**Background**

Small furniture and joinery shops glue up solid panels and frames that come out uneven in thickness. They now plane them, then sand by hand or in several passes. They need a wide belt calibrating sander: a conveyor-fed machine that brings panels to one thickness and leaves them ready for finishing, run by one person.

**Goals**

- Take panels up to 600 mm wide (the standard depth of cabinet sides), 5 to 100 mm thick, from 600 mm long, weighing up to 80 kg.
- Remove 0.5 mm with grit 60 and finish with grit 120 in a single pass.
- Hold thickness within ±0.1 mm across the width.
- Feed at any speed from 8 to 25 m/min.
- Let one person change an abrasive in five minutes without spanners.
- Bring the abrasives to rest within 10 s of any stop, including loss of power or air.
- Stop by itself if a person is pressed against the infeed or a board is much too thick.

**Constraints**

- 150 machines a year, at a middle price: cost matters, but accuracy sells the machine.
- Footprint with doors shut at most 2.1 m by 1.4 m; height at most 2.3 m, under the shop's ducts.
- Mass at most 1,600 kg, for delivery by an ordinary forklift or hoist.
- Uses the abrasive belts that shops already stock: 650 mm wide, 1,920 mm round.
- Supply: 400 V, three phases, 50 Hz, fused at 63 A; compressed air at 6 bar.
- Dust extraction of 3,000 m³/h through 4 inch hoses.
- One shift a day in an unheated shop full of fine wood dust.
- Must meet the European safety rules for woodworking machines.

---

**What the panel asks of the machine**

1. *Loads.* I take 2,500 N as the heaviest pressure of a drum on the work. The tolerance of ±0.1 mm must hold under it, so stiffness sizes most pieces, not strength. The lift carries the table, estimated at 310 kg, and an 80 kg panel: 390 × 9.81 = 3.8 kN. I rate it at 9 kN.

2. *Two heads.* One head would need a belt change and a second pass to go from grit 60 to 120. The first head therefore cuts over a hard steel drum. The second finishes over a rubber-covered drum and a felt platen.

3. *Speeds.* An 11 kW motor at 1,460 rpm with 180:132 pulleys turns the first 190 mm drum at 1,991 rpm, or 19.8 m/s. The second has 7.5 kW and runs at 16.4 m/s.

**Which part moves to set the thickness**

4. *The table rises and the heads stand still.* Moving heads would take their drives and dust hoods along. The price is an infeed height that varies from 890 to 997 mm.

5. *Four M24 × 2 screws, one chain.* The bronze nuts turn together, driven by a worm box of ratio 20. Table speed is 1,370 / 20 × 2 = 137 mm/min. The fine thread holds itself without a brake. One turn of the handwheel gives 2 / 20 = 0.1 mm; it must be pushed in to engage, so it stands still under power. Travel runs from 60 mm down to 47 mm up, for openings of 110 to 3 mm.

6. *Channel shelves and guides.* Each pair of nuts stands on a 12.7 mm plate with folded aprons, 88 mm deep in all. Cast-iron guide plates on milled pads hold the table sideways and can be reset for wear.

**A closed belt on a stiff head**

7. *A beam held at both ends.* An endless belt must come off sideways, so one end must open. A plain cantilever is simplest, but half the drum load at the free end of the 152.4 × 6.35 mm square beam bends it by FL³/3EI = 1,250 × 744³ / (3 × 210,000 × 1.32×10⁷) = 0.06 mm, before the pedestal gives at all. That is too much of the tolerance. So a removable lock holds the right end: lever, spacer and T-nut slide out together and the belt passes through the gap.

8. *Air tension.* A 90 mm cylinder with a 45 mm ram tail lifts each idler: 4,771 mm² × 0.48 MPa = 2,290 N at 4.8 bar. The ram drops 22 mm for a belt change and can rise 16 mm as the belt stretches. At about 12 mm up a cam opens a switch, so no drum runs on in a broken belt.

9. *Tracking.* A sensor watches the belt's edge and a short cylinder skews the idler to and fro. Rods 13 mm outside the centred belt stop the machine if it wanders.

10. *Levelling the drums.* Each drum bearing sits in an eccentric with a 4 mm throw. Turned 30° either way, it moves that end by 4 × sin 30° = 2 mm. This is quicker than shimming and needs no exact weldment.

**Holding and feeding the panel**

11. *Conveyor.* A 640 mm patterned rubber belt runs over a 12 mm milled bed with five ribs. A disc variator and a worm box turn the 140 mm feed roller at 13.3 to 66.7 rpm. At 150 N m it pulls 150 / 0.07 = 2,140 N, against 537 + 442 = 979 N from both abrasives at full torque. The 1,160 N left must cover the belt's friction on the bed, which is to be tested. With 2,500 N from one drum, 1,920 N from the rollers and 785 N of panel, that allows a friction coefficient of only 0.22. A belt on dry steel can reach 0.3, or 1,560 N, so the bed must get a low-friction facing or the feed a stronger drive.

12. *Four sprung rollers.* Two springs press each one down with about 480 N. The first has ring grooves for rough stock, and its right hanger bolt lifts against a switch if a board is about 4 mm too thick.

**Stopping, dust and room**

13. *Brakes that need air to let go.* Springs apply a disc brake on each motor pulley: 2 × 0.35 × 1,700 N × 0.125 m = 149 N m, about twice the larger motor's torque. Lost air or current therefore stops the drums. Each brake has its own valve, which opens as its motor starts; how long the motor strains against the brake is to be tested. Non-return valves keep the abrasives tight meanwhile.

14. *Motors in the base.* On the 1,970 mm roof the larger motor with its lifting eye would reach 2,340 mm, over the limit. In the base it lowers the centre of gravity, and the V-belts run outside the left sill behind a guard.

15. *Dust.* Two tapering hoods end in slots at the drums. Through four 97.6 mm openings, 3,000 m³/h moves at 28 m/s. Shaken nozzle pipes blow the grit clean.

16. *Infeed nose.* The whole front nose rocks 4° when pushed and opens a stop switch.

**Making 150 a year**

- Frame, heads and table: sawn tube and cut plate, welded or screwed together. A cast frame would need large patterns and add mass. Most faces that matter are milled or bored after welding.
- Housing, doors and hoods: laser-cut, folded sheet.
- Tension cylinders, lift housings, hold-down brackets, trim blocks and pulleys: sand-cast iron. Their patterns pay at this number.
- Drums: welded, then journals and shell turned in one setting, grooved and balanced.
- Rollers: steel tube, turned where it must run true; rubber covers are vulcanised on.
- Bought: motors, gearboxes, bearings, chain, belts, valves, small air cylinders, switchgear, latches and fasteners.

**Putting it together**

1. Weld, mill and paint the frame with its housing and hoods.
2. Fit the main motors, then lift nuts, worm box, chain, deck and lift screws.
3. Build the table round its endless conveyor and push it in from the rear.
4. Fit blowers, hold-down rollers and lock anchors.
5. Build each head aside, slide it in from the left, then fit its abrasive and lock.
6. Fit V-belts, air, feed drive, wiring, guards and doors.
7. Level, track, calibrate and test every stop.

**Check against the brief**

- Width 600 mm: met. A 650 mm belt that is 13 mm off centre still covers 312 mm each side.
- Thickness 5 to 100 mm: met, 3 to 110 mm.
- Length from 600 mm: met. Rollers are at most 493 mm apart, so nothing under 500 mm may be fed; there are no anti-kickback fingers. A row of them must hang across the infeed, ahead of the first roller, since a drum can throw a short piece back at the operator.
- Panel of 80 kg: met by the lift, 3.8 kN against 9 kN.
- 0.5 mm and finish in one pass: to be tested.
- ±0.1 mm: to be tested. I estimate about 0.05 mm of give between table and head at full pressure with a centred panel, and more with a narrow one at the side; how much more must be worked out before release.
- Feed 8 to 25 m/min: the speed range is met, 5.9 to 29.3 m/min; the pull under full load isn't shown, and is to be tested once the bed or the drive is changed.
- Belt change: no spanners needed; the time is to be tested. It needs free floor on the right, and the slack belt must be lifted over a run-off rod.
- Rest within 10 s: missed when a head's breaker trips on overload. That cuts only the motor; the brake stays off and the drum coasts, probably for more than 10 s. Closed again, the breaker would also start the motor at once. Each head's breaker must get an auxiliary contact in series with the head's stop button. Otherwise to be tested. Emergency stops, safety switches, lost power or air and each head's own stop button all set the brakes. With both brakes on one valve, a head's stop button could only cut its motor; the drum would then coast, probably for more than 10 s. So each head has a brake valve of its own, at the cost of one more valve and a longer hose.
- Infeed stop: fitted, to be tested.
- Over-thickness stop: missed for a narrow board fed at the far left, since the switch watches only the roller's right end. Missed too for a board 30 mm or more over size, whose edge meets the roller at its axis or above and can't lift it. The fixed infeed guard, which the thickest boards hit first, must give way to a hinged flap across the whole infeed, its lower edge about 4 mm over the sanding height, that opens a stop switch when a board pushes it. Otherwise to be tested.
- Size: met, 1,860 × 1,214 mm over the latches, 2,050 mm high.
- Mass: estimated at 1,200 kg, though a sum of the pieces points nearer 1,365 kg. Both are under 1,600 kg; to be weighed.
- Stock abrasives: met; both belt paths measure about 1,920 mm.
- Supply: met. The running motors draw 21.5 + 14.5 + 3.4 = 39.4 A. The two sanding motors start in star-delta and are to be started one after the other. The 40 A main switch is too small: moving the table while sanding adds 0.8 A and makes 40.2 A, before the 24 V supply is counted. A larger one, still within the 63 A fuses, must replace it; it isn't in the model yet.
- Air at 6 bar: met; tension needs 4.8 bar and the brakes 4.
- Extraction: hose size met; dust capture to be tested.
- Dust, cold and duty: to be tested. The first drum, the abrasives' upper and rear rollers, the conveyor's tail roller and the bed are bare steel, so their rust protection for an unheated shop has still to be chosen. The roller bearing units, lift nuts and table guides need regular grease; the drum bearings are sealed.
- Safety rules: missed while nothing holds back a thrown piece, stops every thick board or brakes a drum whose breaker has tripped; the rest is to be tested by a full assessment.
- Middle price: not costed. Facing each lock spacer to its own head costs fitting time.

**Thrown pieces, thick boards and tripped breakers**

The model that follows still lacks the fingers, the flap and the breakers' auxiliary contacts. The fingers and the flap share the 100 mm between the infeed guard and the first roller, and their layout has still to be worked out. At 25 m/min the belt runs 100 mm in 0.24 s, so the flap must swing in freely for as long as the feed takes to stop, without striking the fingers. The fingers must bite at the sanding height, yet clear the conveyor, which comes within 3 mm of it. All three hold up the release: no machine goes to a shop until they are built in and tested.

design.py (build123d, millimetres) builds the pieces and their assembly, and ends with product, the parts list, where each made piece names the folder of its shop programs. Its other words: bodies: what moves as one, the first standing still; joins: how the copies of a body hold; joints: a tree, each at 0 in the pose drawn; stops: copies that meet at the end of a range; loops: pins that close a linkage; couples: gears, screws, belts and cables; followers: pushed along until they touch; springs: their two ends; order: each copy with the way it comes from, and how far; show: about six seconds of the product at work; bends: pressed aside as the other moves; yearly: how many are made in a year; spec: the ratings, loads, sizes and flows of such a product; drives: what moves each axis; tools: tool points with their payload; harnesses: wires and cables with their ends, holds and runs, cut to length. Part 1 of 9:

FILE: design.py
"""Two-head wide belt calibrating sander, 630 mm. The work runs along +y; the drives are on the left, belts are changed on the right."""

import math
from collections import Counter
from functools import cache, partial

from build123d import *


# Stock
SKIN, THIN, SHEET, STOUT, STRIP = 0.91, 1.21, 1.52, 1.9, 3.04
PLATE_5, PLATE_6, PLATE_10, PLATE_13, PLATE_16, PLATE_19 = 4.76, 6.35, 9.53, 12.7, 15.88, 19.05
T1, T2, T3, T4, T6 = 25.4, 50.8, 76.2, 101.6, 152.4
LIGHT_WALL, FRAME_WALL, SILL_WALL, BEAM_WALL = 2.5, 3, 4, 6.35
CLEAR = {3: 3.4, 4: 4.5, 5: 5.5, 6: 6.6, 8: 9, 10: 11, 12: 13.5, 14: 15.5, 16: 17.5, 20: 22}  # ISO 273, medium
PITCH = {3: 0.5, 4: 0.7, 5: 0.8, 6: 1, 8: 1.25, 10: 1.5, 12: 1.75, 14: 2, 16: 2, 20: 2.5}  # ISO 261, coarse
G18, G14, G38 = 9.73, 13.16, 16.66  # ISO 228 pipe threads
ROD_PITCH = 1.25  # ISO 4395: the M10 and M12 threads on air cylinders' rods are fine

# Ways in which a piece's +z can face; its +y stays up
SIDES, HANDS = (-1, 1), ("left", "right")
FRONT, BACK, LEFT, RIGHT, DOWN = Rot(90, 0, 0), Rot(90, 180, 0), Rot(90, -90, 0), Rot(90, 90, 0), Rot(180, 0, 0)
OUT = {-1: LEFT, 1: RIGHT}
HAND = {-1: Rot(0, 0, 180), 1: Rot(0, 0, 0)}  # a right-hand piece turned for the left side
FLIP = {-1: Rot(0, 180, 0), 1: Rot(0, 0, 0)}  # the same, upside down
UPRIGHT_KEY = BACK * Rot(0, 0, 90)  # a key along z, on the +y side of its shaft

# Frame and housing
HALF = 575
FRONT_Y = 130
REAR_Y = 1100
MID_Y, DEPTH = (FRONT_Y + REAR_Y) / 2, REAR_Y - FRONT_Y
ENDS = (Pos(0, MID_Y, 0), Pos(0, MID_Y, 0) * Rot(0, 0, 180))  # infeed and outfeed, about the middle of the frame
BASE_Z, SILL_Z, ROOF_Z = 45, 942, 1970
SILL_X, SILL_T = HALF - T2 - T6, 15
POST_TOP, FRAME_TOP = SILL_Z - SILL_T, ROOF_Z - STOUT
FOOT_X, MID_RAIL_TOP, COVER_RAIL_TOP = 390, 1310, 658
FOOT_Z, LEVELLER_AT, ANCHOR_AT, FOOT_WINDOW = 12, (31, 80), (80, 80), 44  # both are reached from above, behind the side covers
FEET = [end * Pos(s * (FOOT_X + T2), T2 - DEPTH / 2, FOOT_Z + PLATE_10 / 2) * FLIP[s] for end in ENDS for s in SIDES]
LEVELLERS, FLOOR_ANCHORS = [[tuple((at * Pos(p)).position)[:2] for at in FEET] for p in (LEVELLER_AT, ANCHOR_AT)]
EYE_X, EYE_SEAT = 482, 1974
EYES = [(s * EYE_X, y) for y in (FRONT_Y + T1, REAR_Y - T1) for s in SIDES]
COLUMN_X, CABINET_Z = 405, 1205
LIP, FLOOR_LIP, STILE_W = 25, 30, 55  # the cabinet's sealing face
LINTEL_Z = ROOF_Z - SHEET - LIP
GLAND_AT = (360, 80)
COVER_HALF, COVER_Z = 394, (121, 645)
COVER_SCREWS = [(s * 247, z) for z in (130, 634) for s in SIDES]
VENT_L, VENT_W = 88, 6
VENTS = [(x, 181 + 25 * k) for x in (-251, 0, 251) for k in range(5)]
SIDE_COVER_HALF, SIDE_COVER_Z = 470, (55, 914)
SIDE_COVER_SCREWS = [(y, z) for z in (BASE_Z + 38, SILL_Z - 38) for y in (-300, 300)]
RIVET_HOLE, RIVET_HEAD = 9, 1.5  # M6 blind rivet nuts in the tubes; the covers bear on their heads
COVER_NUTS = [end * Pos(x, -DEPTH / 2, z) * FRONT for end in ENDS for x, z in COVER_SCREWS]
SIDE_COVER_NUTS = [Pos(s * HALF, MID_Y + y, z) * OUT[s] for s in SIDES for y, z in SIDE_COVER_SCREWS]
FLOOR_VENT_L, FLOOR_VENT_W, FLOOR_VENTS = 240, 8, [(x, MID_Y + 40 * k) for x in (-225, 185) for k in range(-8, 9)]
DECK_Z, DECK_HALF, DECK_TOP, BOOT_HOLE = COVER_RAIL_TOP + RIVET_HEAD, 371, 856, 76
DECK_SCREW_X, DECK_GROMMET, GROMMET_HOLE, GROMMET_BORE = 330, (240, 285), 20, 14
DECK_NUTS = [end * Pos(s * DECK_SCREW_X, T1 / 2 - DEPTH / 2, COVER_RAIL_TOP) for end in ENDS for s in SIDES]
PULLEY_GUARD_X, PULLEY_GUARD_YS, PULLEY_GUARD_TOP, PULLEY_GUARD_SCREWS = -553, (285, 790), 1184, (340, 735)
PULLEY_GUARD_NUTS = [Pos(T1 / 2 - HALF, y, SILL_Z) for y in PULLEY_GUARD_SCREWS]
PULLEY_GUARD_LIP, PULLEY_GUARD_STAY = 32, 20  # its top is screwed to the edges of the pedestals' ribs
GUARD_HALF, GUARD_Y, GUARD_SCREW = 398, 10, (386, 1166)
GUARD_LINE = [(GUARD_Y, 1202), (GUARD_Y, 1084), (40, 1036)]

# Doors and controls
DOOR_DEEP, DOOR_GAP = 19, 3
DOOR_OUT = DOOR_DEEP + DOOR_GAP
DOOR_W, DOOR_H = 570, 755
DOOR_X, DOOR_Z = HALF - DOOR_W / 2, ROOF_Z - DOOR_H / 2
HINGE_IN, HINGE_Y, HINGE_RISE = 8, -14.5, 280
HINGE_SCREWS = (22, 34)
LATCH_X, LATCH_Z, LATCH_SPINDLE, LATCH_SCREW = 64, 1588, 46, 66
SIDE_DOOR_W, SIDE_DOOR_H, SIDE_DOOR_Z, SIDE_LATCH_Y = 910, 1020, 1430, 244
BULLET_D, BULLET_OUT, BULLET_RISE = 14, 10, 370
BULLET_Y = MID_Y + SIDE_DOOR_W / 2 + BULLET_D / 2
DOOR_TUBE, DOOR_TUBE_WALL, HINGE_ROOM = 15.875, 1.2, 36  # the frame inside each door
SEAL_W, SEAL_H = 10, 6.35  # a shut door squeezes its foam by 27%
INTERLOCK_Y, INTERLOCK_RISE, INTERLOCK_GAP, INTERLOCK_SCREW = FRONT_Y + T2 + 21, 150, 29, 39
INTERLOCKS = [Pos(s * HALF, INTERLOCK_Y, SIDE_DOOR_Z + s * INTERLOCK_RISE) * OUT[s] for s in SIDES]
DOOR_MAGNETS = [Pos(s * (HALF + DOOR_OUT - SHEET), INTERLOCK_Y + INTERLOCK_GAP, SIDE_DOOR_Z + s * INTERLOCK_RISE) * OUT[-s] for s in SIDES]
FRONT_DOORS = [Pos(s * DOOR_X, -DOOR_OUT, DOOR_Z) * FRONT for s in SIDES]
SIDE_DOORS = [Pos(s * (HALF + DOOR_OUT), MID_Y, SIDE_DOOR_Z) * OUT[s] * HAND[s] for s in SIDES]
FRONT_FRAME, SIDE_FRAME = (DOOR_W - HINGE_ROOM - 4 * SHEET, DOOR_H - 4 * SHEET), (SIDE_DOOR_W - 4 * SHEET, SIDE_DOOR_H - 4 * SHEET)
FRONT_FRAMES = [at * Pos(-s * HINGE_ROOM / 2, 0, -SHEET - DOOR_TUBE / 2) for s, at in zip(SIDES, FRONT_DOORS)]
SIDE_FRAMES = [at * Pos(0, 0, -SHEET - DOOR_TUBE / 2) for at in SIDE_DOORS]
LATCHES = [Pos(s * LATCH_X, -DOOR_OUT, LATCH_Z) * FRONT for s in SIDES] + [Pos(s * (HALF + DOOR_OUT), SIDE_LATCH_Y, SIDE_DOOR_Z) * OUT[s] for s in SIDES]
CAM_TURNS, CAM_Z, CAM_W, CAM_RAMP = (0, 180, 0, 180), -DOOR_OUT - STRIP - 0.1, 26, (8, 2.4)
CAM_T, CAM_TIP = PLATE_6, (28, 50)  # only the tip has ramps
PANEL_X, PANEL_Z, PANEL_W, PANEL_H = 255, 1593, 284, 430
PANEL = Pos(PANEL_X, -DOOR_OUT - SHEET, PANEL_Z) * FRONT
PANEL_SCREWS = [(s * 135, v) for v in (-208, 14, 208) for s in SIDES]
METERS = [(-64.5, 157), (64.5, 157), (0, -166)]
GREEN_BUTTONS = [(-93, 48), (36, 48), (-100, -10), (-100, -79), (100, -10), (-94, -167)]
RED_BUTTONS = [(-36, 48), (93, 48), (100, -79)]
BUTTONS = GREEN_BUTTONS + RED_BUTTONS
STOP_AT, KEYPAD_AT = (94, -167), (0, -45)
REAR_STOP_AT = (450, 1180)
STOPS = [PANEL * Pos(*STOP_AT), Pos(REAR_STOP_AT[0], REAR_Y + SHEET, REAR_STOP_AT[1]) * BACK]
OPERATORS = [PANEL * Pos(u, v) for u, v in BUTTONS] + STOPS

# Table
SAND_Z, OPENING, THINNEST, THICKEST = 1000, 50, 3, 110
TABLE_RANGE = [OPENING - THICKEST, OPENING - THINNEST]
CONVEYOR_W, CONVEYOR_T = 640, 8
TREAD_DEEP, TREAD_ACROSS, TREAD_PITCH, TREAD_CHORDS, DIAMOND_W, DIAMOND_L = 3, 24, 30, 14, 21, 24
BED_Z, BED_T = SAND_Z - OPENING - CONVEYOR_T, 12
BED_HALF, BED_LONG = 335, 1200
TABLE_TOP, CHEEK_H = BED_Z - BED_T, 140
CHEEK_X, CHEEK_LOW = 325, TABLE_TOP - CHEEK_H
CHEEK_MID, CHEEK_OUT = CHEEK_X + PLATE_16 / 2, CHEEK_X + PLATE_16
RIB_YS, RIB_H = [MID_Y + 285 * k for k in range(-2, 3)], 63.5
RIB_SCREWS = (TABLE_TOP - 16, TABLE_TOP - 48)
TAIL_Y, TAIL_D, FEED_Y, FEED_D, ROLLER_HALF = -80, 101, 1300, 140, 323
TAIL_Z, FEED_Z = BED_Z - TAIL_D / 2, BED_Z - FEED_D / 2
TAIL, FEED = Pos(0, TAIL_Y, TAIL_Z), Pos(0, FEED_Y, FEED_Z)
DISC_INSET = 8  # room for the weld round the end discs of rollers and drums
TAIL_BORE, FEED_CORE, FEED_BORE = 93.6, 127, 119
TAKE_UP_X, TAKE_UP_LUG_Y, TAKE_UP_BOLT = 354, TAIL_Y + 45, 100
SUPPORT_Y, SUPPORT_Z = -232, 922.5
SUPPORTS = [end * Pos(0, SUPPORT_Y - MID_Y, SUPPORT_Z) for end in ENDS]
SMALL_D, SMALL_BORE, SMALL_HALF = 47.625, 39.625, 315  # tube of the support and hold-down rollers
STUD_LONG, STUD_Z, STUD_YS = 41, 855, (-170, 20)
SKIRT_STUDS = [end * Pos(s * CHEEK_OUT, y - MID_Y, STUD_Z) * OUT[s] for end in ENDS for s in SIDES for y in STUD_YS]
NOSE_X, NOSE_LIP_Y, NOSE_FLANGE_Y, CHEEK_END, SKIRT_Y = CHEEK_OUT + STUD_LONG, -274, -263, -260, 100
NOSE_LINE = [(-290, TABLE_TOP), (-315, 889), (-315, 767), (-280, 734)]
TRIP_Y, TRIP_ZS, TRIP_SWING, TRIP_PIN_D, TRIP_PIN_L = -248, (750, 895), 4, 8, 10  # pivots and stop pins of the infeed nose
NOSE_PLAY = 1  # under the head of each pin
SHORT_STUD = STUD_LONG - TRIP_PIN_L + NOSE_PLAY
NOSE_TUBE_AT = (-292, 785)  # a torque tube between the nose's ends makes both move as one
INFEED_X = CHEEK_OUT + SHORT_STUD
TRIP_PINS = [Pos(s * (INFEED_X + STOUT), TRIP_Y, z) * OUT[s] for s in SIDES for z in TRIP_ZS]
GUIDE_YS, GUIDE_W, GUIDE_L, GUIDE_TOP, GUIDE_PLAY = (275, 955), 38.1, 66.675, POST_TOP - T3, 0.05
GUIDE_PAD_XS, GUIDE_PAD_T, GREASE_X, GREASE_DEEP, WIPER_T = (382, 438), 15, 385, 26, 5
GUIDES = [Pos(0, y, GUIDE_TOP) * HAND[s] for s in SIDES for y in GUIDE_YS]
GUIDE_SCREWS, GUIDE_PLATE_SCREWS = (CHEEK_LOW + 20, TABLE_TOP - 20), [(400, s * 24) for s in SIDES]
EDGE_Y, EDGE_Z, EDGE_H, EDGE_SLEEVE_HOLE = 70, 826, 15, 11.3  # rollers beside the conveyor's return run
EDGE_ROLLERS, EDGE_SLEEVE_L = [Pos(s * CHEEK_MID, EDGE_Y, EDGE_Z) for s in SIDES], EDGE_Z - CHEEK_LOW + 1
FEED_BOX_X, TORQUE_Y = -460, FEED_Y - 140
TORQUE_HEX, TORQUE_HEX_L, TORQUE_THREAD, TORQUE_PITCH, TORQUE_BUSH = 31.75, 42, 20, 1.5, (40, 20, 30)
FEED_BOX_AT = Pos(FEED_BOX_X, FEED_Y, FEED_Z) * RIGHT
FEED_RATIO, VARIATOR_RATIO, VARIATOR_LONG = 15, 1.42, 150

WHEEL_X, WHEEL_Y, WHEEL_Z, WHEEL_D, WHEEL_LOBES = 187, 55, 587, 98, 12
JACK_X, JACK_YS = 288, (200, 1030)
JACKS = [(-JACK_X, JACK_YS[0]), (JACK_X, JACK_YS[0]), (JACK_X, JACK_YS[1]), (-JACK_X, JACK_YS[1])]
LIFT_D, LIFT_PITCH, LIFT_RATIO = 24, 2, 20
SHELF_Z = WHEEL_Z - 36.5
SHELF_LOW = SHELF_Z - PLATE_13
SHELF_W, APRON_H, CHAIN_NOTCH = 116, 75, 42
SHELVES = [end * Pos(0, JACK_YS[0] - MID_Y, SHELF_LOW) for end in ENDS]
BEARER_Z, BEARER_SUNK, BEARER_SCREWS = CHEEK_LOW - T1, 9, (-28, 28)
BEARER_HALF, BEARER_CORNER = CHEEK_OUT + 4, 7
HOUSING_H, THRUST_Z, HOUSING_PCD, LIFT_FLANGE_PCD, LIFT_FLANGE_T = 70, 42, 94, 70, 12
CHAIN_PITCH, CHAIN_ROLLER, LINKS, TEETH, TOOTH_W, SPROCKET_L = 12.7, 8.51, 264, 21, 7.2, 28  # ISO 606, 08B-1
SPROCKET_R = CHAIN_PITCH / 2 / math.sin(math.pi / TEETH)
CHAIN_Z = SHELF_LOW - 0.5 - SPROCKET_L + TOOTH_W / 2
LIFT_BOX_XY, TENSIONER_XY, WHEEL_BRACKET_Y, ENCODER_Y = (WHEEL_X - 40, 315), (45, 199.5), 143, 170
WHEEL_HUB, WHEEL_BUSH_L, DOG_W, DOG_DEEP, DOG_HEAD, DOG_GAP = 50, 25, 5, 7, 11, 2
DOG_Y, WHEEL_PUSH = WHEEL_BRACKET_Y + PLATE_10 + 3 + DOG_HEAD, DOG_DEEP + DOG_GAP  # the end of the wheel's shaft, and its way into mesh
WHEEL_SPRING_YS, WHEEL_COIL = (WHEEL_Y + WHEEL_HUB, DOG_Y - DOG_HEAD - WHEEL_BUSH_L), dict(wire=1.2, outer=17.5, active_coils=5, free_length=38)
LIFT_BOX_AT = Pos(*LIFT_BOX_XY, WHEEL_Z)
CHAIN_WHEELS = [(*JACKS[0], SPROCKET_R), (*TENSIONER_XY, SPROCKET_R), (*LIFT_BOX_XY, -SPROCKET_R), *[(*p, SPROCKET_R) for p in JACKS[1:]]]
LIMIT_X, LIMIT_Y, LIMIT_AXIS, LIMIT_TIP, LIMIT_PRESS, LIMIT_TRAVEL, ROLLER_D = 400, 520, 12.5, 31, 3, 6, 11
STRIKER_Y, STRIKER_Z, STRIKER_SCREWS = LIMIT_Y - LIMIT_AXIS, 680, (CHEEK_LOW + 12, CHEEK_LOW + 42)
LIMITS = [Pos(LIMIT_X, LIMIT_Y, STRIKER_Z + travel + s * (STRIP / 2 + LIMIT_TIP - LIMIT_PRESS)) * FRONT * HAND[-s] for s, travel in zip(SIDES, TABLE_RANGE)]
TRIP_SWITCH_Y, TRIP_SWITCH_Z = NOSE_LINE[1][0] + STOUT + 0.5 + LIMIT_TIP, 835
TRIP_SWITCH = Pos(INFEED_X, TRIP_SWITCH_Y, TRIP_SWITCH_Z) * LEFT * Rot(0, 0, -90)
ENCODER_AT, ENCODER_EAR = Pos(WHEEL_X, ENCODER_Y + PLATE_10, WHEEL_Z) * BACK, 34
LIFT_HOUSINGS, NIPPLE_Z = [Pos(x, y, SHELF_Z) * HAND[1 if y < MID_Y else -1] for x, y in JACKS], 31

# Heads. Sizes within a head count from the middle of its beam's top face.
HEAD_YS, BEAM_ZS = (375, 775), (1472, 1351)
HEADS = [Pos(0, y, z) for y, z in zip(HEAD_YS, BEAM_ZS)]
ABRASIVE_W, ABRASIVE_T = 650, 1.5
BEDDING = 0.2  # a tight belt beds so far into its wheels
DRUM_D, DRUM_HALF = 190, 330
DRUM_GROOVES, DRUM_TWIST, GROOVE_BALL, GROOVE_DEEP = 16, 180, 9.525, 1.6
GROOVE_R = (DRUM_D + GROOVE_BALL) / 2 - GROOVE_DEEP
DRUM_Z, DRUM_YS = SAND_Z + ABRASIVE_T + DRUM_D / 2, (HEAD_YS[0], 660)
DRUMS = [Pos(0, y, DRUM_Z) for y in DRUM_YS]
STEEL_BORE, CORE_D, CORE_BORE, DRUM_BAR = 174.625, 165.1, 155.1, 44.45
IDLER_D, IDLER_BORE, IDLER_HALF, IDLER_UP, IDLER_BAR, IDLER_BEARING_X = 139, 131.7, 338, 324, 34.925, 380
REAR_ROLLER_Y, REAR_ROLLER_Z = 895, 1075
BEAM_END, PLATE_X = -517, SILL_X + PLATE_16
PLATE_MID, PEDESTAL_Z, RIB_W = SILL_X + PLATE_16 / 2, SILL_Z + PLATE_16, 82.55
FOOT_HALVES, FOOT_SCREW_YS, FOOT_SCREW_XS = (100, 205), (58, 170), (-425, -458)
RIB_LINE = [(190, PEDESTAL_Z - DRUM_Z), (190, 55), (T3, 175), (T3, 225)]  # inner face of the second head's ribs
STAY_X, STAY_Z = -PLATE_X - RIB_W, PULLEY_GUARD_TOP + PULLEY_GUARD_STAY
STAY_OFFSETS = (T3 + PLATE_10 / 2, 147)  # from each head's middle to that of its ribs at this height
STAYS = [Pos(STAY_X - STOUT, y - v, STAY_Z) * LEFT for y, v in zip(HEAD_YS, STAY_OFFSETS)]
BEAM_SCREWS = [(a * 45, -T3 + b * 45) for a in SIDES for b in SIDES]
DOWEL_D, DOWEL_L, BEAM_DOWELS, FOOT_DOWEL_X, FOOT_DOWEL_YS = 8, 30, [(s * 55, -T3) for s in SIDES], -458, (30, 140)
END_COVER_SCREWS = (-T3 + 48, -T3 - 48)
CONDUIT_X, CONDUIT_Z, CONDUIT_D, LOOM_D = -494, 1381, 32, 21
JUNCTION_DEEP, JUNCTION_SCREWS = 50, (-25, -50)
CYLINDER_D, CYLINDER_H, CAP_H, CYLINDER_PCD = 139, 100, 17, 116
BORE, BORE_FLOOR, TAIL_BOSS, RAM_D, RAM_TAIL, PISTON_H = 90, 30, 70, 50, 45, 22
SLACKEN, STRETCH, BUFFER_T, CAP_SPIGOT = 22, 16, 5, 5  # the ram's way down for a belt change, and up as the belt stretches
PISTON_Z, RAM_GROOVE = BORE_FLOOR + SLACKEN, 42.5
PIVOT_D, PIVOT_Z, PIVOT_H, WIPER_Z = 35, 150, 88, 12
RAM_TOP = PIVOT_Z + PIVOT_H + 0.2
RAM_CAM_AT, RAM_CAM_W, RAM_CAM_RAMP, CAM_RISE = (124, -26), 19, (3.3, -5.4), 5  # a cam on the cradle opens a switch when the ram is 12 up
RAM_SWITCH = Pos(*RAM_CAM_AT) * Pos(0.5 + LIMIT_TIP, 0) * Rot(0, 0, 90)
RAM_SWITCHES = [h * RAM_SWITCH for h in HEADS]
TENSION_VALVES = [h * Pos(PLATE_X, 0, -T3) * RIGHT for h in HEADS]
CRADLE_HALF, CRADLE_Z, CRADLE_W = 345, PIVOT_Z + PIVOT_H / 2, 110
SEAT_Z, SEAT_BOLTS = IDLER_UP - 42.9, 66  # tapped-base unit 206
APRON_X, APRON_W, APRON_LOW = -415, 125, 98
TRACK_X, TRACK_PIVOT, TRACK_LONG, TRACK_TILT, TRACK_STROKE = -450, (93.5, 112), 135, 5, 5
TRACK_EYE = (TRACK_PIVOT[0] - TRACK_LONG * math.cos(math.radians(TRACK_TILT)), TRACK_PIVOT[1] + TRACK_LONG * math.sin(math.radians(TRACK_TILT)))
TRACKS = [h * Pos(TRACK_X, *TRACK_PIVOT) * Rot(90 - TRACK_TILT, 0, 0) for h in HEADS]  # z runs along the tracking cylinder
TRACK_BODY, TRACK_SQUARE, TRACK_PORTS, CLEVIS_T = (28, 73), 62, (37, 62), 8
TRACK_SCREWS = [(a * 24, b * 24) for a in SIDES for b in SIDES]
TRIM_Z, TRIM_YS, TRIM_BASE, TRIM_D, TRIM_KEY_Y, TRIM_TRAVEL = 44, (-27, 59), 13, 28, 35, 4
TRIM_SCREWS = [(TRACK_X + s * 35.5, y) for s in SIDES for y in (-12, 44)]
TRIMS = [h * Pos(TRACK_X, 0, TRIM_Z) for h in HEADS]
RUN_OFF_X, RUN_OFF_YS, RUN_OFF_SHIFTS = ABRASIVE_W / 2 + 13 + 4, (5, 45), (-40, 0)
RUN_OFF_PIVOT, RUN_OFF_Z, RUN_OFF_NOSE, RUN_OFF_ROD_D, RUN_OFF_SWING = 62, 15, 10, 8, 10
RUN_OFFS = [h * Pos(s * RUN_OFF_X, y, 0) for h, y in zip(HEADS, RUN_OFF_SHIFTS) for s in SIDES]
SENSOR_ARM_X, SENSOR_ARM_SCREWS, SENSOR_X = (-400, -365), (-50, -25), -ABRASIVE_W / 2
SENSOR_ATS = [(-165, 31), (-175, 154)]  # back of each tracking sensor
JACK_Z, JACK_OFFSET, JACK_SPINDLE, JACK_SCREWS = 1160, 22, 12, [(a * 65, b * 13) for a in SIDES for b in SIDES]
PLATEN_Y, PLATEN_HALF, PLATEN_LONG, FELT_T, CLOTH_T = 792, 34, 670, 8, 1
PLATEN_Z = SAND_Z + ABRASIVE_T + CLOTH_T + FELT_T
PLATEN = Pos(0, PLATEN_Y, PLATEN_Z)
SHOE_H, DOVETAIL_H, PLATEN_BEAM_W, PLATEN_BEAM_TOP = 24, 10, 31.75, 64.8
SHOE_END, SHOE_CLAMP, STRIP_SCREWS = 420, (406, 19), [(150 * k, 8) for k in range(-2, 3)]
SETTER = Pos(0, PLATEN_Y, JACK_Z)
SET_JACKS = [SETTER * Pos(s * PLATE_MID, 0, 0) * FLIP[s] * RIGHT for s in SIDES]
SET_SEATS = [PLATEN * Pos(s * PLATE_MID, 0, PLATEN_BEAM_TOP) for s in SIDES]  # where each jack's screw goes in
SET_TRAVEL, SET_LEAD = 1.5, 0.2
THROW, THROW_SWING, THROW_TICK = 4, 30, 3  # an eccentric sets a drum's end 2 up or down, 0.2 a tick
ECCENTRIC_D, ECCENTRIC_T, ECCENTRIC_PCD, SPIGOT_D, SPIGOT_L, DRUM_SEAT_L = 142, 11, 120, 100, 14, 19
ECCENTRIC_SLOTS, SLOT_W = (0, 120, 240), 10.2
SEAT_MOUTH, LOADING_SLOT = 78.8, (20, 84)
DOG_POINT, DOG_SEAT, DOG_SCREW_L, FLOAT_SLOT, FLOAT_DEEP = 5.5, 5.6, 12, 14, 4  # the right end of a drum's shaft slides 4 each way in its bearing
LOCK_X, LOCK_Z, ANCHOR_H, SPACER_D = 430, 1004, 31.75, 57.15  # the lock stands over the sill's tube, close to the drum's bearing
LUG_W, LUG_H, LUG_REACH, LEVER_SHUT, LEVER_SWING = 38.1, PLATE_19, 66, -70, 140
T_THROAT, T_ROOM, T_LIP, T_FLOOR = 14, 24, 13.5, 23  # DIN 650
ANCHOR_SCREWS = (-27, 27)

# Hold-down rollers
HOLD_YS, HOLD_D, HOLD_TRAVEL = (172, 240, 515, 1008), 60, 5
HOLD_RIB_PITCH, HOLD_GROOVE_W, HOLD_GROOVE_DEEP = 15, 5, 2.5
HOLD_POST_T, HOLD_W, HOLD_BELL_XS, HOLD_BELL_ZS, HOLD_ROUND = 19, 50, (-5, 34), (40, 62), 5
HOLD_STOCK, HOLD_DRAFT = 2.5, 1.1
HOLD_FOOT_L, HOLD_FOOT_T, HOLD_SPOT_D, HOLD_SCREWS = 70, 13, 22, [(52, s * 12.5) for s in SIDES]
HOLD_Z, HOLD_X = SAND_Z - 0.4 + HOLD_D / 2, SILL_X + HOLD_POST_T / 2
HOLD_FLAT, HOLD_SPRING, HOLD_TOP, HOLD_BOLT_HEAD = 3, 55, 1105, 5.3
HOLD_DOWNS, HOLD_NUT_FLAT = [Pos(0, y, HOLD_Z) for y in HOLD_YS], -8
HOLD_COIL = dict(wire=2.8, outer=16, active_coils=11, free_length=65)
THICKNESS_GAP = 2  # between the first roller's hanger bolt and the switch over it
THICKNESS_SWITCH = Pos(COLUMN_X - PLATE_13, HOLD_YS[0], HOLD_TOP + HOLD_BOLT_HEAD + THICKNESS_GAP + LIMIT_TIP) * LEFT * Rot(0, 0, 180)

# Dust hoods and belt blowers
HOOD_MOUTH_HALF, HOOD_MOUTH_Z, HOOD_KNEE_Z = 325, 1085, 1898
HOOD_TOP, HOOD_FLANGE_HALF, HOOD_FLANGE_YS, OUTLET_X = FRAME_TOP - STOUT, 162, (-65, 83), 85
HOODS = [dict(front=(186, 244), rear=(308, 257, 269), outlet=247, top_half=145), dict(front=(557, 527), rear=(678, 611, 549), outlet=609, top_half=135)]  # y from the roof down
HOOD_WEB_TOP = 1685
OUTLETS = [(s * OUTLET_X, hood["outlet"]) for hood in HOODS for s in SIDES]
OUTLET_D, OUTLET_H = T4, 80
BLOW_Y, BLOW_Z, BLOW_D, BLOW_XS = 122, IDLER_UP - 42, 19.05, (-390, 350)
BLOWERS = [h * Pos(0, BLOW_Y, BLOW_Z) for h in HEADS]  # on the nozzle pipe's axis
NOZZLE_XS = [30 * k - 7 for k in range(-10, 11)]
HANGER_X, HANGER_Y, HANGER_LOW, SPOOL_D, SPOOL_ROOT = 300, 12.5, -81, 50, 44
SPOOL_ZS = (0.04 - (BLOW_D + SPOOL_ROOT) / 2, (BLOW_D + SPOOL_ROOT) / 2 + 0.2)  # the pipe lies on the lower spools; the upper ones keep it from lifting
SPOOLS = [at * Pos(s * HANGER_X, 0, z) for at in BLOWERS for s in SIDES for z in SPOOL_ZS]
SHAKER_AT, SHAKER_X, SHAKE = (51, -54), -HANGER_X - T1 + PLATE_6, (-5, 20)
LINK_X, SHAKER_PORTS = BLOW_XS[0] - 6, (9, 83)

# Sanding drives
PULLEY_X, PULLEY_W, GROOVE_PITCH, DRUM_PULLEY, MOTOR_PULLEYS = -485, 50, 15, 132, (180, 150)  # ISO 4183, SPA
PULLEY_END, PULLEY_SEAT, PULLEY_HUB = PULLEY_X - PULLEY_W, 35, 80
MOTOR_YS, MOTOR_FOOT_ZS, MOTOR_STUD_XS, MOTOR_STUD_YS = (490, 810), (161.5, 158.5), (-SILL_X - T3 / 2, -40), (148, 130)
MOTOR_NUTS = [Pos(x, y + s * half, z) for y, z, half in zip(MOTOR_YS, MOTOR_FOOT_ZS, MOTOR_STUD_YS) for x in MOTOR_STUD_XS for s in SIDES]
MOTOR_STUD_L, MOTOR_STUD_SUNK = 106, 2  # a motor goes 25 up to take its belt, and over 2% of the belt's length down
DISC_D, DISC_T, DISC_PCD, CALIPER_R, CALIPER_X = 280, 9, 95, 140, -455

HOSE, MAIN_HOSE, STRAIGHT_L, TEE_ARM = 8, 12, 20, 22
AIR_UNIT, AIR_AXIS, AIR_BLOCK, AIR_INLET = Pos(-440, REAR_Y + SHEET, 1760) * BACK, 40, 53, -90.5
AIR_SCREWS, DUMP_X, BOWL_THREAD = [(-32, s * 38) for s in SIDES], -64, 40
AIR_OUTLET = AIR_UNIT * Pos(AIR_BLOCK / 2, 0, AIR_AXIS) * RIGHT
AIR_HOLE = AIR_UNIT * Pos(AIR_BLOCK / 2 + MAIN_HOSE / 2 + 5, 0, 0)
MANIFOLD, MANIFOLD_HALF, MANIFOLD_H = Pos(-300, REAR_Y, 1420) * FRONT, 90, 38.1
GALLERY_D, BRANCH_D, INLET_CORE, INLET_DEEP, PORT_THREAD, PORT_CORE = 11.8, 8, 15, 105, 12.5, 16
VALVE_XS, OUTLET_XS, MANIFOLD_SCREWS = (-60, -20, 20, 60), (-45, -15), [(s * 75, 17) for s in SIDES]
VALVE_W, VALVE_H, VALVE_END, COIL_L, NIPPLE_L = 22, 35, 37, 43, 8
VALVE_SCREWS, WORK_PORTS = [(s * 24, 14) for s in SIDES], (-10, 10)
WALL_VALVES = [MANIFOLD * Pos(x, 0, MANIFOLD_H + NIPPLE_L) for x in VALVE_XS]  # brakes 1 and 2, blowers 1 and 2
BEAM_VALVE = Pos(-402, -22, BEAM_WALL - T6 + VALVE_W / 2) * LEFT * Rot(0, 0, 90)
BEAM_VALVES = [h * BEAM_VALVE for h in HEADS]
HOSE_SLOT_X, TENSION_SLOT_X, TENSION_PORT_Z, PORT_SEAT = BEAM_END + 16, 120, 20, 25
SENSOR_HOLES = [(-380, 20), (296, -20), (-170, 0)]
TENSION_SWITCHES = [h * Pos(1 - CYLINDER_D / 2, 0, TENSION_PORT_Z) * LEFT for h in HEADS]
TRACKING_TEES = [h * Pos(*p) * Rot(-14, 0, 0) * Rot(0, 0, -90) for h in HEADS for p in ((-502, 221, 170), (-482, 231, 163))]

# Cabinet. Places on a mounting plate count from its middle.
BOSS_H, BOARD_X, BOARD_Z, BOARD_W, BOARD_H = 10, 255, 1650, 440, 580
BOARD_Y = FRONT_Y - SHEET - BOSS_H - STRIP
BOARDS = [Pos(s * BOARD_X, BOARD_Y, BOARD_Z) * FRONT for s in SIDES]
BOARD_SCREWS = [(a * 205, b * 279) for a in SIDES for b in SIDES]
RAIL_L, RAIL_W, RAIL_H, DUCT_W, DUCT_H = 400, 35, 7.5, 40, 60  # IEC 60715, TH 35
RAIL_U, RISER_U, RAIL_VS, DUCT_VS, RAIL_SCREWS = -DUCT_W / 2, RAIL_L / 2, (164, -24, -214), (250, 66, -114), (-130, 130)
RAILS = [BOARDS[k] * Pos(RAIL_U, RAIL_VS[row]) for k, row in ((0, 0), (0, 1), (0, 2), (1, 0), (1, 2))]
DUCTS = [BOARDS[k] * Pos(RAIL_U, DUCT_VS[row]) for k, row in ((0, 0), (0, 1), (0, 2), (1, 1), (1, 2))]
RISER = BOARDS[0] * Pos(RISER_U, DUCT_VS[1]) * Rot(0, 0, 90)
# Width, height and depth; then for each tier of terminals its ways, pitch and height over the plate
BREAKER, CONTACTOR = (45, 97, 92, [(3, 14, 50)]), (45, 85, 97, [(3, 11, 40), (6, 7, 55)])
CASES = {"Main switch": (54, 90, 70, [(3, 18, 35)]), "Earth block": (32, 60, 47, [(3, 10, 35)]), "Safety relay": (22.5, 100, 115, [(4, 5, 35), (4, 5, 55)]), "Power supply": (40, 125, 114, [(3, 7.5, 35), (3, 7.5, 55)]),
         "Contactor": CONTACTOR, "Star-delta timer": (22.5, 100, 90, [(4, 5, 55)]), "Current transformer": (45, 85, 65, [(2, 14, 40)]), "Terminal strip": (45, 66, 42, [(9, 5, 28)]),
         **{f"Breaker {amps} A": BREAKER for amps in (25, 16, 4, 1)}}
MODULE = 22.5
DEVICES = {  # name: (piece, rail, modules from its middle)
    "main switch": ("Main switch", 3, 5), "earth": ("Earth block", 3, 8), "down": ("Contactor", 0, -7), "up": ("Contactor", 0, -5), "feed": ("Contactor", 0, -3),
    **{f"{name} breaker": (f"Breaker {amps} A", 0, 2 * k - 1) for k, (name, amps) in enumerate((("lift", 1), ("feed", 4), ("supply", 1), ("head 2", 16), ("head 1", 25)))},
    **{f"transformer {k + 1}": ("Current transformer", 1, 8 * k - 7) for k in range(2)},
    **{f"{name} {k + 1}": ("Contactor", 1, 8 * k + 2 * n - 5) for k in range(2) for n, name in enumerate(("line", "delta", "star"))},
    "timer 1": ("Star-delta timer", 2, 3), "timer 2": ("Star-delta timer", 2, 4), "safety": ("Safety relay", 2, 5), "supply": ("Power supply", 2, 7),
    **{f"X{k + 1}": ("Terminal strip", 2, 2 * k - 7) for k in range(5)}, **{f"X{k + 6}": ("Terminal strip", 4, 2 * k - 4) for k in range(6)},
}
DEVICE_ATS = {name: RAILS[rail] * Pos(MODULE * u, 0) for name, (_, rail, u) in DEVICES.items()}
ISOLATOR_AXIS, ISOLATOR_CUP, ISOLATOR_DEEP, ISOLATOR_RIM, ISOLATOR_SCREWS = 65, 64, 24, 4, [(s * 30, s * 30) for s in SIDES]
ISOLATOR = Pos(HALF, BOARD_Y - ISOLATOR_AXIS, DEVICE_ATS["main switch"].position.Z) * RIGHT  # the main switch's handle, sunk in the right wall
ENTRY_Z, LARGE_GLAND, SMALL_GLAND = 1233, (25, 15), (16, 8)  # thread and bore
LARGE_GLANDS = [Pos(x, FRONT_Y, ENTRY_Z) * BACK for x in (-342, -298, 145, 212)]
SMALL_GLANDS = [Pos(x, FRONT_Y, ENTRY_Z) * BACK for x in (-495, -260, -230, 262)] + [Pos(-230, REAR_Y + SHEET, ENTRY_Z) * BACK]
EARTH_STUDS = [Pos(500, FRONT_Y - SHEET, 1800) * FRONT, Pos(425, SHEET - DOOR_OUT, 1740) * BACK]
DOOR_TIES = [Pos(450, SHEET - DOOR_OUT, z) * BACK for z in (1540, 1620)]
DROP_X, DROP_Y = 495, FRONT_Y + T4  # cables go down behind the front posts

# Bridges to which hoses and cables are tied. name: (the copy it is welded to, place, way out of that face, way of the bundle)
BRIDGE_H = 12
X, Y, Z, NX, NY, NZ = [1, 0, 0], [0, 1, 0], [0, 0, 1], [-1, 0, 0], [0, -1, 0], [0, 0, -1]
BRIDGES = {
    **{f"roof {k + 1}": ("Roof-1", (375, y, FRAME_TOP), NZ, Y) for k, y in enumerate((660, 900))},
    **{f"rear rail {k + 1}": ("Top cross rail-2", (x, REAR_Y - T2, 1925), NY, X) for k, x in enumerate((180, -150))},
    **{f"rear upright {k + 1}": ("Upright-3", (-538, REAR_Y - T2, z), NY, Z) for k, z in enumerate((1100, 770, 440))},
    **{f"low rail {k + 1}": ("Side rail-1", (T1 / 2 - HALF, y, BASE_Z + T2), Z, Y) for k, y in enumerate((900, 680, 460))},
    "front upright": ("Upright-2", (540, FRONT_Y + T2, 1400), Y, Z),
    **{f"{side} front rail": ("Mid rail-1", (s * 420, FRONT_Y + T2, MID_RAIL_TOP - T1), Y, X) for s, side in zip(SIDES, HANDS)},
    **{f"{side} post {n + 1}": (f"Post-{k + 1}", (SIDES[k] * DROP_X, DROP_Y, z), Y, Z) for k, side in enumerate(HANDS) for n, z in enumerate((880, 660, 490)[: 3 - k])},
    **{f"{side} sill {n + 1}": (f"Sill-{k + 1}", (SIDES[k] * 445, y, POST_TOP - T3), NZ, Y) for k, side in enumerate(HANDS) for n, y in enumerate((400, 620, 840))},
    **{f"{side} rear post": (f"Post-{k + 3}", (SIDES[k] * DROP_X, REAR_Y - T4, 880), NY, Z) for k, side in enumerate(HANDS)},
    **{f"shelf {k + 1}": ("Front shelf-1", (x, 245, SHELF_Z), Z, X) for k, x in enumerate((-170, -40, 368))},
    **{f"mid rail {k + 1}": ("Mid rail-2", (x, REAR_Y - T2, MID_RAIL_TOP - T1), NY, X) for k, x in enumerate((380, 150, -80))},
    "feed": ("Mid rail-2", (-380, REAR_Y - 38, MID_RAIL_TOP - T2), NZ, X),
    "limit bar": ("Limit bar-1", (LIMIT_X, LIMIT_Y + PLATE_6, 640), Y, Z),
    "cabinet floor": ("Cabinet floor-1", (430, 60, CABINET_Z + SHEET), Z, X),
    "deck": ("Deck-1", (240, 145, DECK_Z + THIN), Z, Y),
    "skirt 1": ("Right skirt-1", (INFEED_X, -120, 828), NX, Y),
    "skirt 2": ("Right skirt-1", (INFEED_X, -30, 760), NX, Z),
}

# Catalogue sizes. IEC 60072 motors: shaft D x E with key F and centre thread; fins AC, length LB and what a brake adds, terminal box; feet H, A, B, C, K, HA or flange P, M, N, S
MAIN_MOTOR = dict(D=42, E=110, F=12, GA=45, TAP=16, AC=314, LB=505, AD=255, BOX=165, H=160, A=254, B=210, C=108, K=14.5, HA=20, GLAND=25, ENTRY=Pos(), SIDE=1)
SECOND_MOTOR = dict(D=38, E=80, F=10, GA=41, TAP=12, AC=258, LB=425, AD=188, BOX=120, H=132, A=216, B=178, C=89, K=12, HA=16, GLAND=25, ENTRY=RIGHT)
FEED_MOTOR = dict(D=24, E=50, F=8, GA=27, TAP=8, AC=174, LB=283, AD=134, BOX=98, P=200, M=165, N=130, S=12, T=3.5, GLAND=16, ENTRY=RIGHT, BRAKE=65)
LIFT_MOTOR = dict(D=14, E=30, F=5, GA=16, TAP=5, AC=138, LB=213, AD=112, BOX=94, P=105, M=85, N=70, S=6, T=2.5, GLAND=16, ENTRY=Pos())
HEAD_MOTORS, GLAND_L = (MAIN_MOTOR, SECOND_MOTOR), 22
MOTOR_ZS = [z + m["H"] for z, m in zip(MOTOR_FOOT_ZS, HEAD_MOTORS)]
MOTOR_XS = [PULLEY_END + m["E"] + 0.5 for m in HEAD_MOTORS]  # shaft shoulders
MOTORS = [Pos(x, y, z) * LEFT for x, y, z in zip(MOTOR_XS, MOTOR_YS, MOTOR_ZS)]
MOTOR_BOLTS = [[(x + m["C"] + b, s * m["A"] / 2) for b in (0, m["B"]) for s in SIDES] for x, m in zip(MOTOR_XS, HEAD_MOTORS)]
CALIPERS = [Pos(CALIPER_X, y + s * CALIPER_R, z) * LEFT * Rot(0, 0, 90 + 90 * s) for s, y, z in zip(SIDES, MOTOR_YS, MOTOR_ZS)]
# Worm boxes: centres A, axis to feet H, height TOP, length E, side faces SIDE, hollow shaft HUB x D with key F, spigot N, side holes, flange at G
FEED_BOX = dict(A=75, H=86, TOP=205, E=172, SIDE=57, HUB=120, D=28, F=8, N=95, PCD=115, TAP=8, G=112.5, BOLT=10, motor=FEED_MOTOR)
LIFT_BOX = dict(A=40, H=50, TOP=121.5, E=100, SIDE=36.5, HUB=78, D=18, F=6, N=60, PCD=75, TAP=6, G=70, BOLT=6.6, motor=LIFT_MOTOR)
VARIATOR_AT = FEED_BOX_AT * Pos(FEED_BOX["A"], FEED_BOX["G"], 0) * FRONT
FEED_MOTOR_AT = VARIATOR_AT * Pos(0, 0, -VARIATOR_LONG) * Rot(0, 0, 90)
LIFT_MOTOR_AT = LIFT_BOX_AT * Pos(LIFT_BOX["A"], LIFT_BOX["G"], 0) * FRONT * Rot(0, 0, 90)
# Bearing units: flange, bolt circle, flange thickness, boss, height, spigot height, height of the bearing's middle
SQUARE_206 = dict(bore=30, across=108, circle=83 * math.sqrt(2), thick=14, boss=80, high=31, spigot=0, middle=18)
ROUND_206 = dict(bore=30, across=125, circle=100, thick=9.5, boss=80, high=23, spigot=8, middle=10)
FEED_UNITS = [Pos(s * CHEEK_OUT, FEED_Y, FEED_Z) * OUT[s] for s in SIDES]
REAR_UNITS = [Pos(s * PLATE_X, REAR_ROLLER_Y, REAR_ROLLER_Z) * OUT[s] for s in SIDES]
IDLER_UNITS = [h * Pos(s * IDLER_BEARING_X, 0, IDLER_UP) * OUT[s] for h in HEADS for s in SIDES]
ECCENTRICS = [at * Pos(s * PLATE_X, THROW, 0) * OUT[s] * HAND[s] for at in DRUMS for s in SIDES]
DRUM_INSERT_X = PLATE_X + ECCENTRIC_T - DRUM_SEAT_L / 2
DRUM_INSERTS = [at * Pos(s * DRUM_INSERT_X, 0, 0) * OUT[s] * Rot(0, 0, 60) for at in DRUMS for s in SIDES]
FEED_INSERTS, REAR_INSERTS = [[at * Pos(0, 0, u["middle"]) for at in units] for units, u in ((FEED_UNITS, SQUARE_206), (REAR_UNITS, ROUND_206))]
BEARING_6004, BEARING_6206 = (20, 42, 12), (30, 62, 16)  # ISO 15


# ---------------------------------------------------------------- Features
# Each adds to, or cuts from, the part being built. Along X a place is (y, z), along Y (x, z), along Z (x, y).

CUT = Mode.SUBTRACT


def start(axis, span):
    """The sketch plane from which a feature runs over its span."""
    return {"X": Plane.YZ.offset(min(span)), "Y": Plane.XZ.offset(-max(span)), "Z": Plane.XY.offset(min(span))}[axis]


def about(half, middle=0):
    return middle - half, middle + half


def polar(radius, degrees):
    return radius * math.cos(math.radians(degrees)), radius * math.sin(math.radians(degrees))


def circle(diameter, count=4, first=45):
    return [polar(diameter / 2, first + 360 * k / count) for k in range(count)]


def inward(half):
    """The two ends of a roller, each with its +z toward the middle."""
    return [Pos(s * half, 0, 0) * OUT[-s] for s in SIDES]


def outline(corners):
    """A face from corners (u, v), or (u, v, radius) where rounded."""
    points, stops, edges = [Vector(*c[:2]) for c in corners], [], []
    for k, (corner, p) in enumerate(zip(corners, points)):
        if len(corner) == 2:
            stops.append((p, p))
            continue
        a, b = (points[k - 1] - p).normalized(), (points[(k + 1) % len(points)] - p).normalized()
        half, radius = math.acos(a.dot(b)) / 2, corner[2]
        stops.append((p + a * (radius / math.tan(half)), p + b * (radius / math.tan(half))))
        edges.append(Edge.make_three_point_arc(stops[-1][0], p + (a + b).normalized() * (radius / math.sin(half) - radius), stops[-1][1]))
    edges += [Edge.make_line(p[1], q[0]) for p, q in zip(stops, stops[1:] + stops[:1]) if (p[1] - q[0]).length > 1e-6]
    return Face(Wire.combine(edges)[0])


def pad(axis, face, span, mode=Mode.ADD):
    plane = start(axis, span)
    extrude(plane * face, amount=abs(span[1] - span[0]), dir=plane.z_dir, mode=mode)


def prism(axis, corners, span, mode=Mode.ADD):
    pad(axis, outline(corners), span, mode)


def pads(axis, width, height, radius, span, places=((0, 0),), mode=Mode.ADD):
    """Rectangles with rounded corners; a radius of half the width or height gives slots."""
    with BuildSketch(start(axis, span)) as sketch:
        with Locations(*places):
            if 2 * radius == min(width, height):
                SlotOverall(max(width, height), 2 * radius, rotation=0 if width > height else 90)
            elif radius:
                RectangleRounded(width, height, radius)
            else:
                Rectangle(width, height)
    extrude(sketch.sketch, amount=abs(span[1] - span[0]), mode=mode)


def block(xs, ys, zs, mode=Mode.ADD):
    with Locations((sum(xs) / 2, sum(ys) / 2, sum(zs) / 2)):
        Box(abs(xs[1] - xs[0]), abs(ys[1] - ys[0]), abs(zs[1] - zs[0]), mode=mode)


def rounds(axis, diameter, span, places=((0, 0),), mode=Mode.ADD):
    with BuildSketch(start(axis, span)) as sketch:
        with Locations(*places):
            Circle(diameter / 2)
    extrude(sketch.sketch, amount=abs(span[1] - span[0]), mode=mode)


def holes(axis, diameter, span, places=((0, 0),)):
    rounds(axis, diameter, span, places, CUT)


def hexagon(axis, flats, span, places=((0, 0),), mode=Mode.ADD):
    with BuildSketch(start(axis, span)) as sketch:
        with Locations(*places):
            RegularPolygon(flats / 2, 6, major_radius=False)
    extrude(sketch.sketch, amount=abs(span[1] - span[0]), mode=mode)


def turned(corners, axis="Z", mode=Mode.ADD):
    """Revolves an outline of (radius, length along the axis)."""
    plane = Plane.XZ if axis == "Z" else Plane.YX
    revolve(plane * outline(corners), Axis.Z if axis == "Z" else Axis.X, mode=mode)


def stepped(first, steps, axis="Z", lead=0.5):
    """A shaft from first through steps of (diameter, end), with both ends chamfered."""
    corners, at = [], first
    for diameter, end in steps:
        corners += [(diameter / 2, at), (diameter / 2, end)]
        at = end
    (r0, _), (r1, _) = corners[0], corners[-1]
    turned([(0, first), (r0 - lead, first), (r0, first + lead), *corners[1:-1], (r1, at - lead), (r1 - lead, at), (0, at)], axis)


def folded(axis, line, thickness, span, radius=None):
    """Sheet bent along a line of corners. The metal lies left of the line; the inner radius is one thickness unless given."""
    points, near, far, radius = [Vector(*p) for p in line], [], [], radius or thickness
    ways = [(q - p).normalized() for p, q in zip(points, points[1:])]
    for p, a, b in zip(points, ways[:1] + ways, ways + ways[-1:]):
        q = p + Vector(-(a + b).Y, (a + b).X) * (thickness / (1 + a.dot(b)))
        turn = a.cross(b).Z
        radii = [(), ()] if abs(turn) < 1e-9 else [(radius + thickness,), (radius,)][:: 1 if turn > 0 else -1]
        near.append((p.X, p.Y, *radii[0]))
        far.append((q.X, q.Y, *radii[1]))
    prism(axis, near + far[::-1], span)

def box_tube(axis, width, height, wall, span, middle=(0, 0)):
    pads(axis, width, height, 2 * wall, span, [middle])
    pads(axis, width - 2 * wall, height - 2 * wall, wall, span, [middle], CUT)


def pan(width, height):
    """A door: its face on z = 0, four flanges folded back, the corners relieved."""
    for axis, across, along in (("Y", width, height), ("X", height, width)):
        folded(axis, [(across / 2, -DOOR_DEEP), (across / 2, 0), (-across / 2, 0), (-across / 2, -DOOR_DEEP)], SHEET, about(along / 2 - 2 * SHEET))


def keyway(bore, width, span):
    """A hub's keyway toward +y, to DIN 6885."""
    block(about(width / 2 + 0.01), (0, bore / 2 + {5: 2.3, 6: 2.8}.get(width, 3.3)), span, CUT)


def wraps(wheels):
    """For a belt that runs anticlockwise round wheels (u, v, radius; negative where it bends back): the angle at which it meets each, and its wrap."""
    headings = [math.degrees(math.atan2(d - b, c - a) - math.asin((s - r) / math.hypot(c - a, d - b))) for (a, b, r), (c, d, s) in zip(wheels, wheels[1:] + wheels[:1])]
    senses = [math.copysign(1, wheel[2]) for wheel in wheels]
    return [(headings[k - 1] - 90 * s, s * (s * (headings[k] - headings[k - 1]) % 360)) for k, s in enumerate(senses)]


def belt_line(wheels, offset=0):
    """The closed line round the wheels, so far outside them."""
    arcs = [[Vector(u, v) + Vector(*polar(abs(r + offset), first + wrap * f)) for f in (0, 0.5, 1)] for (u, v, r), (first, wrap) in zip(wheels, wraps(wheels))]
    return Wire([edge for a, b in zip(arcs, arcs[1:] + arcs[:1]) for edge in (Edge.make_three_point_arc(*a), Edge.make_line(a[2], b[0]))])


def band(wheels, inner, outer):
    return Face(belt_line(wheels, outer), [belt_line(wheels, inner)])


# ---------------------------------------------------------------- Stock lengths and standard parts


@cache
def make_tube(axis, width, height, wall, length):
    with BuildPart() as part:
        box_tube(axis, width, height, wall, about(length / 2))
    return part.part


@cache
def make_ring(outside, bore, length, axis="Z"):
    """A washer, disc or sleeve on z = 0; along X, a roller's tube about its middle."""
    span = (0, length) if axis == "Z" else about(length / 2)
    with BuildPart() as part:
        rounds(axis, outside, span)
        holes(axis, bore, span)
    return part.part


@cache
def make_cap_screw(d, length):  # ISO 4762
    head, key = {4: (7, 3), 5: (8.5, 4), 6: (10, 5), 8: (13, 6), 10: (16, 8), 12: (18, 10), 14: (21, 12), 16: (24, 14)}[d]
    with BuildPart() as part:
        stepped(-length, [(d, 0), (head, d)])
        hexagon("Z", key, (0.45 * d, d), mode=CUT)
    return part.part


HEX = {4: (7, 2.8, 3.2), 5: (8, 3.5, 4.7), 6: (10, 4, 5.2), 8: (13, 5.3, 6.8), 10: (16, 6.4, 8.4), 12: (18, 7.5, 10.8), 16: (24, 10, 14.8), 20: (30, 12.5, 18)}  # flats, head, nut
TOOTHED_WASHER = 0.6


def hex_head(flats, height):
    edge = 0.05 * flats
    hexagon("Z", flats, (0, height))
    turned([(0, 0), (flats * 0.49, 0), (flats * 0.59, edge), (flats * 0.59, height - edge), (flats * 0.49, height), (0, height)], mode=Mode.INTERSECT)


@cache
def make_hex_bolt(d, length):  # ISO 4017
    with BuildPart() as part:
        hex_head(*HEX[d][:2])
        stepped(-length, [(d, 1)])
    return part.part


@cache
def make_nut(d, height=None, flats=None):  # ISO 4032; ISO 4035 at half a diameter high
    with BuildPart() as part:
        hex_head(flats or HEX[d][0], height or HEX[d][2])
        holes("Z", d, (0, d))
    return part.part


def make_lock_nut():
    """ISO 7040, M8."""
    with BuildPart() as part:
        hex_head(13, 6.8)
        turned([(0, 6), (6.1, 6), (6.1, 8.4), (5.2, 9.2), (0, 9.2)])
        holes("Z", 8, (0, 10))
    return part.part


@cache
def make_toothed_nut(d):
    """Its captive toothed washer locks it, and bites through paint where metal is earthed."""
    flats, _, height = HEX[d]
    with BuildPart() as part:
        rounds("Z", 1.1 * flats, (0, TOOTHED_WASHER))
        holes("Z", 0.16 * flats, (0, TOOTHED_WASHER), circle(1.1 * flats, 8))
        hexagon("Z", flats, (TOOTHED_WASHER, TOOTHED_WASHER + height))
        holes("Z", d, (0, 2 * d))
    return part.part


@cache
def make_pan_screw(d, length):  # ISO 7045
    head, height = {4: (8, 3.1), 5: (9.5, 3.7), 6: (12, 4.6)}[d]
    with BuildPart() as part:
        turned([(0, -length), (d / 2 - 0.5, -length), (d / 2, 0.5 - length), (d / 2, 0), (head / 2, 0), (head / 2, height, 0.6 * height), (0, height)])
        block(about(0.5 * d), about(0.09 * d), (0.4 * height, height), CUT)
        block(about(0.09 * d), about(0.5 * d), (0.4 * height, height), CUT)
    return part.part


@cache
def make_set_screw(d, length):  # ISO 4026
    with BuildPart() as part:
        stepped(-length, [(d, 0)])
        hexagon("Z", d / 2, (-0.4 * min(d, length), 0), mode=CUT)
    return part.part


def make_rivet_nut():
    """As set, with its neck folded to a collar behind the wall."""
    body, wall = RIVET_HOLE / 2, -FRAME_WALL
    with BuildPart() as part:
        turned([(3.2, RIVET_HEAD), (6.5, RIVET_HEAD), (6.5, 0), (body, 0), (body, wall), (6, wall), (6, wall - 1.6), (4.45, wall - 1.6), (4.45, -11.2), (3, -11.2), (3, -4.7), (3.2, -4.7)])
    return part.part


@cache
def make_dowel(d, length):  # ISO 2338
    with BuildPart() as part:
        stepped(0, [(d, length)], lead=0.1 * d)
    return part.part


@cache
def make_key(width, height, length):  # DIN 6885 A, lying along x on z = 0
    with BuildPart() as part:
        pads("Z", length, width, width / 2, (0, height))
    return part.part


@cache
def make_circlip(groove, outside, thickness):  # DIN 471
    with BuildPart() as part:
        rounds("Z", outside, (0, thickness))
        holes("Z", groove, (0, thickness))
        block((0, outside), about(1), (0, thickness), CUT)
    return part.part


@cache
def make_e_ring(groove, outside, thickness):  # DIN 6799
    with BuildPart() as part:
        rounds("Z", outside, (0, thickness))
        holes("Z", groove, (0, thickness))
        block(about(0.425 * groove), (-outside, 0), (0, thickness), CUT)
    return part.part


@cache
def make_o_ring(bore, cord):
    with BuildPart() as part:
        Torus((bore + cord) / 2, cord / 2)
    return part.part
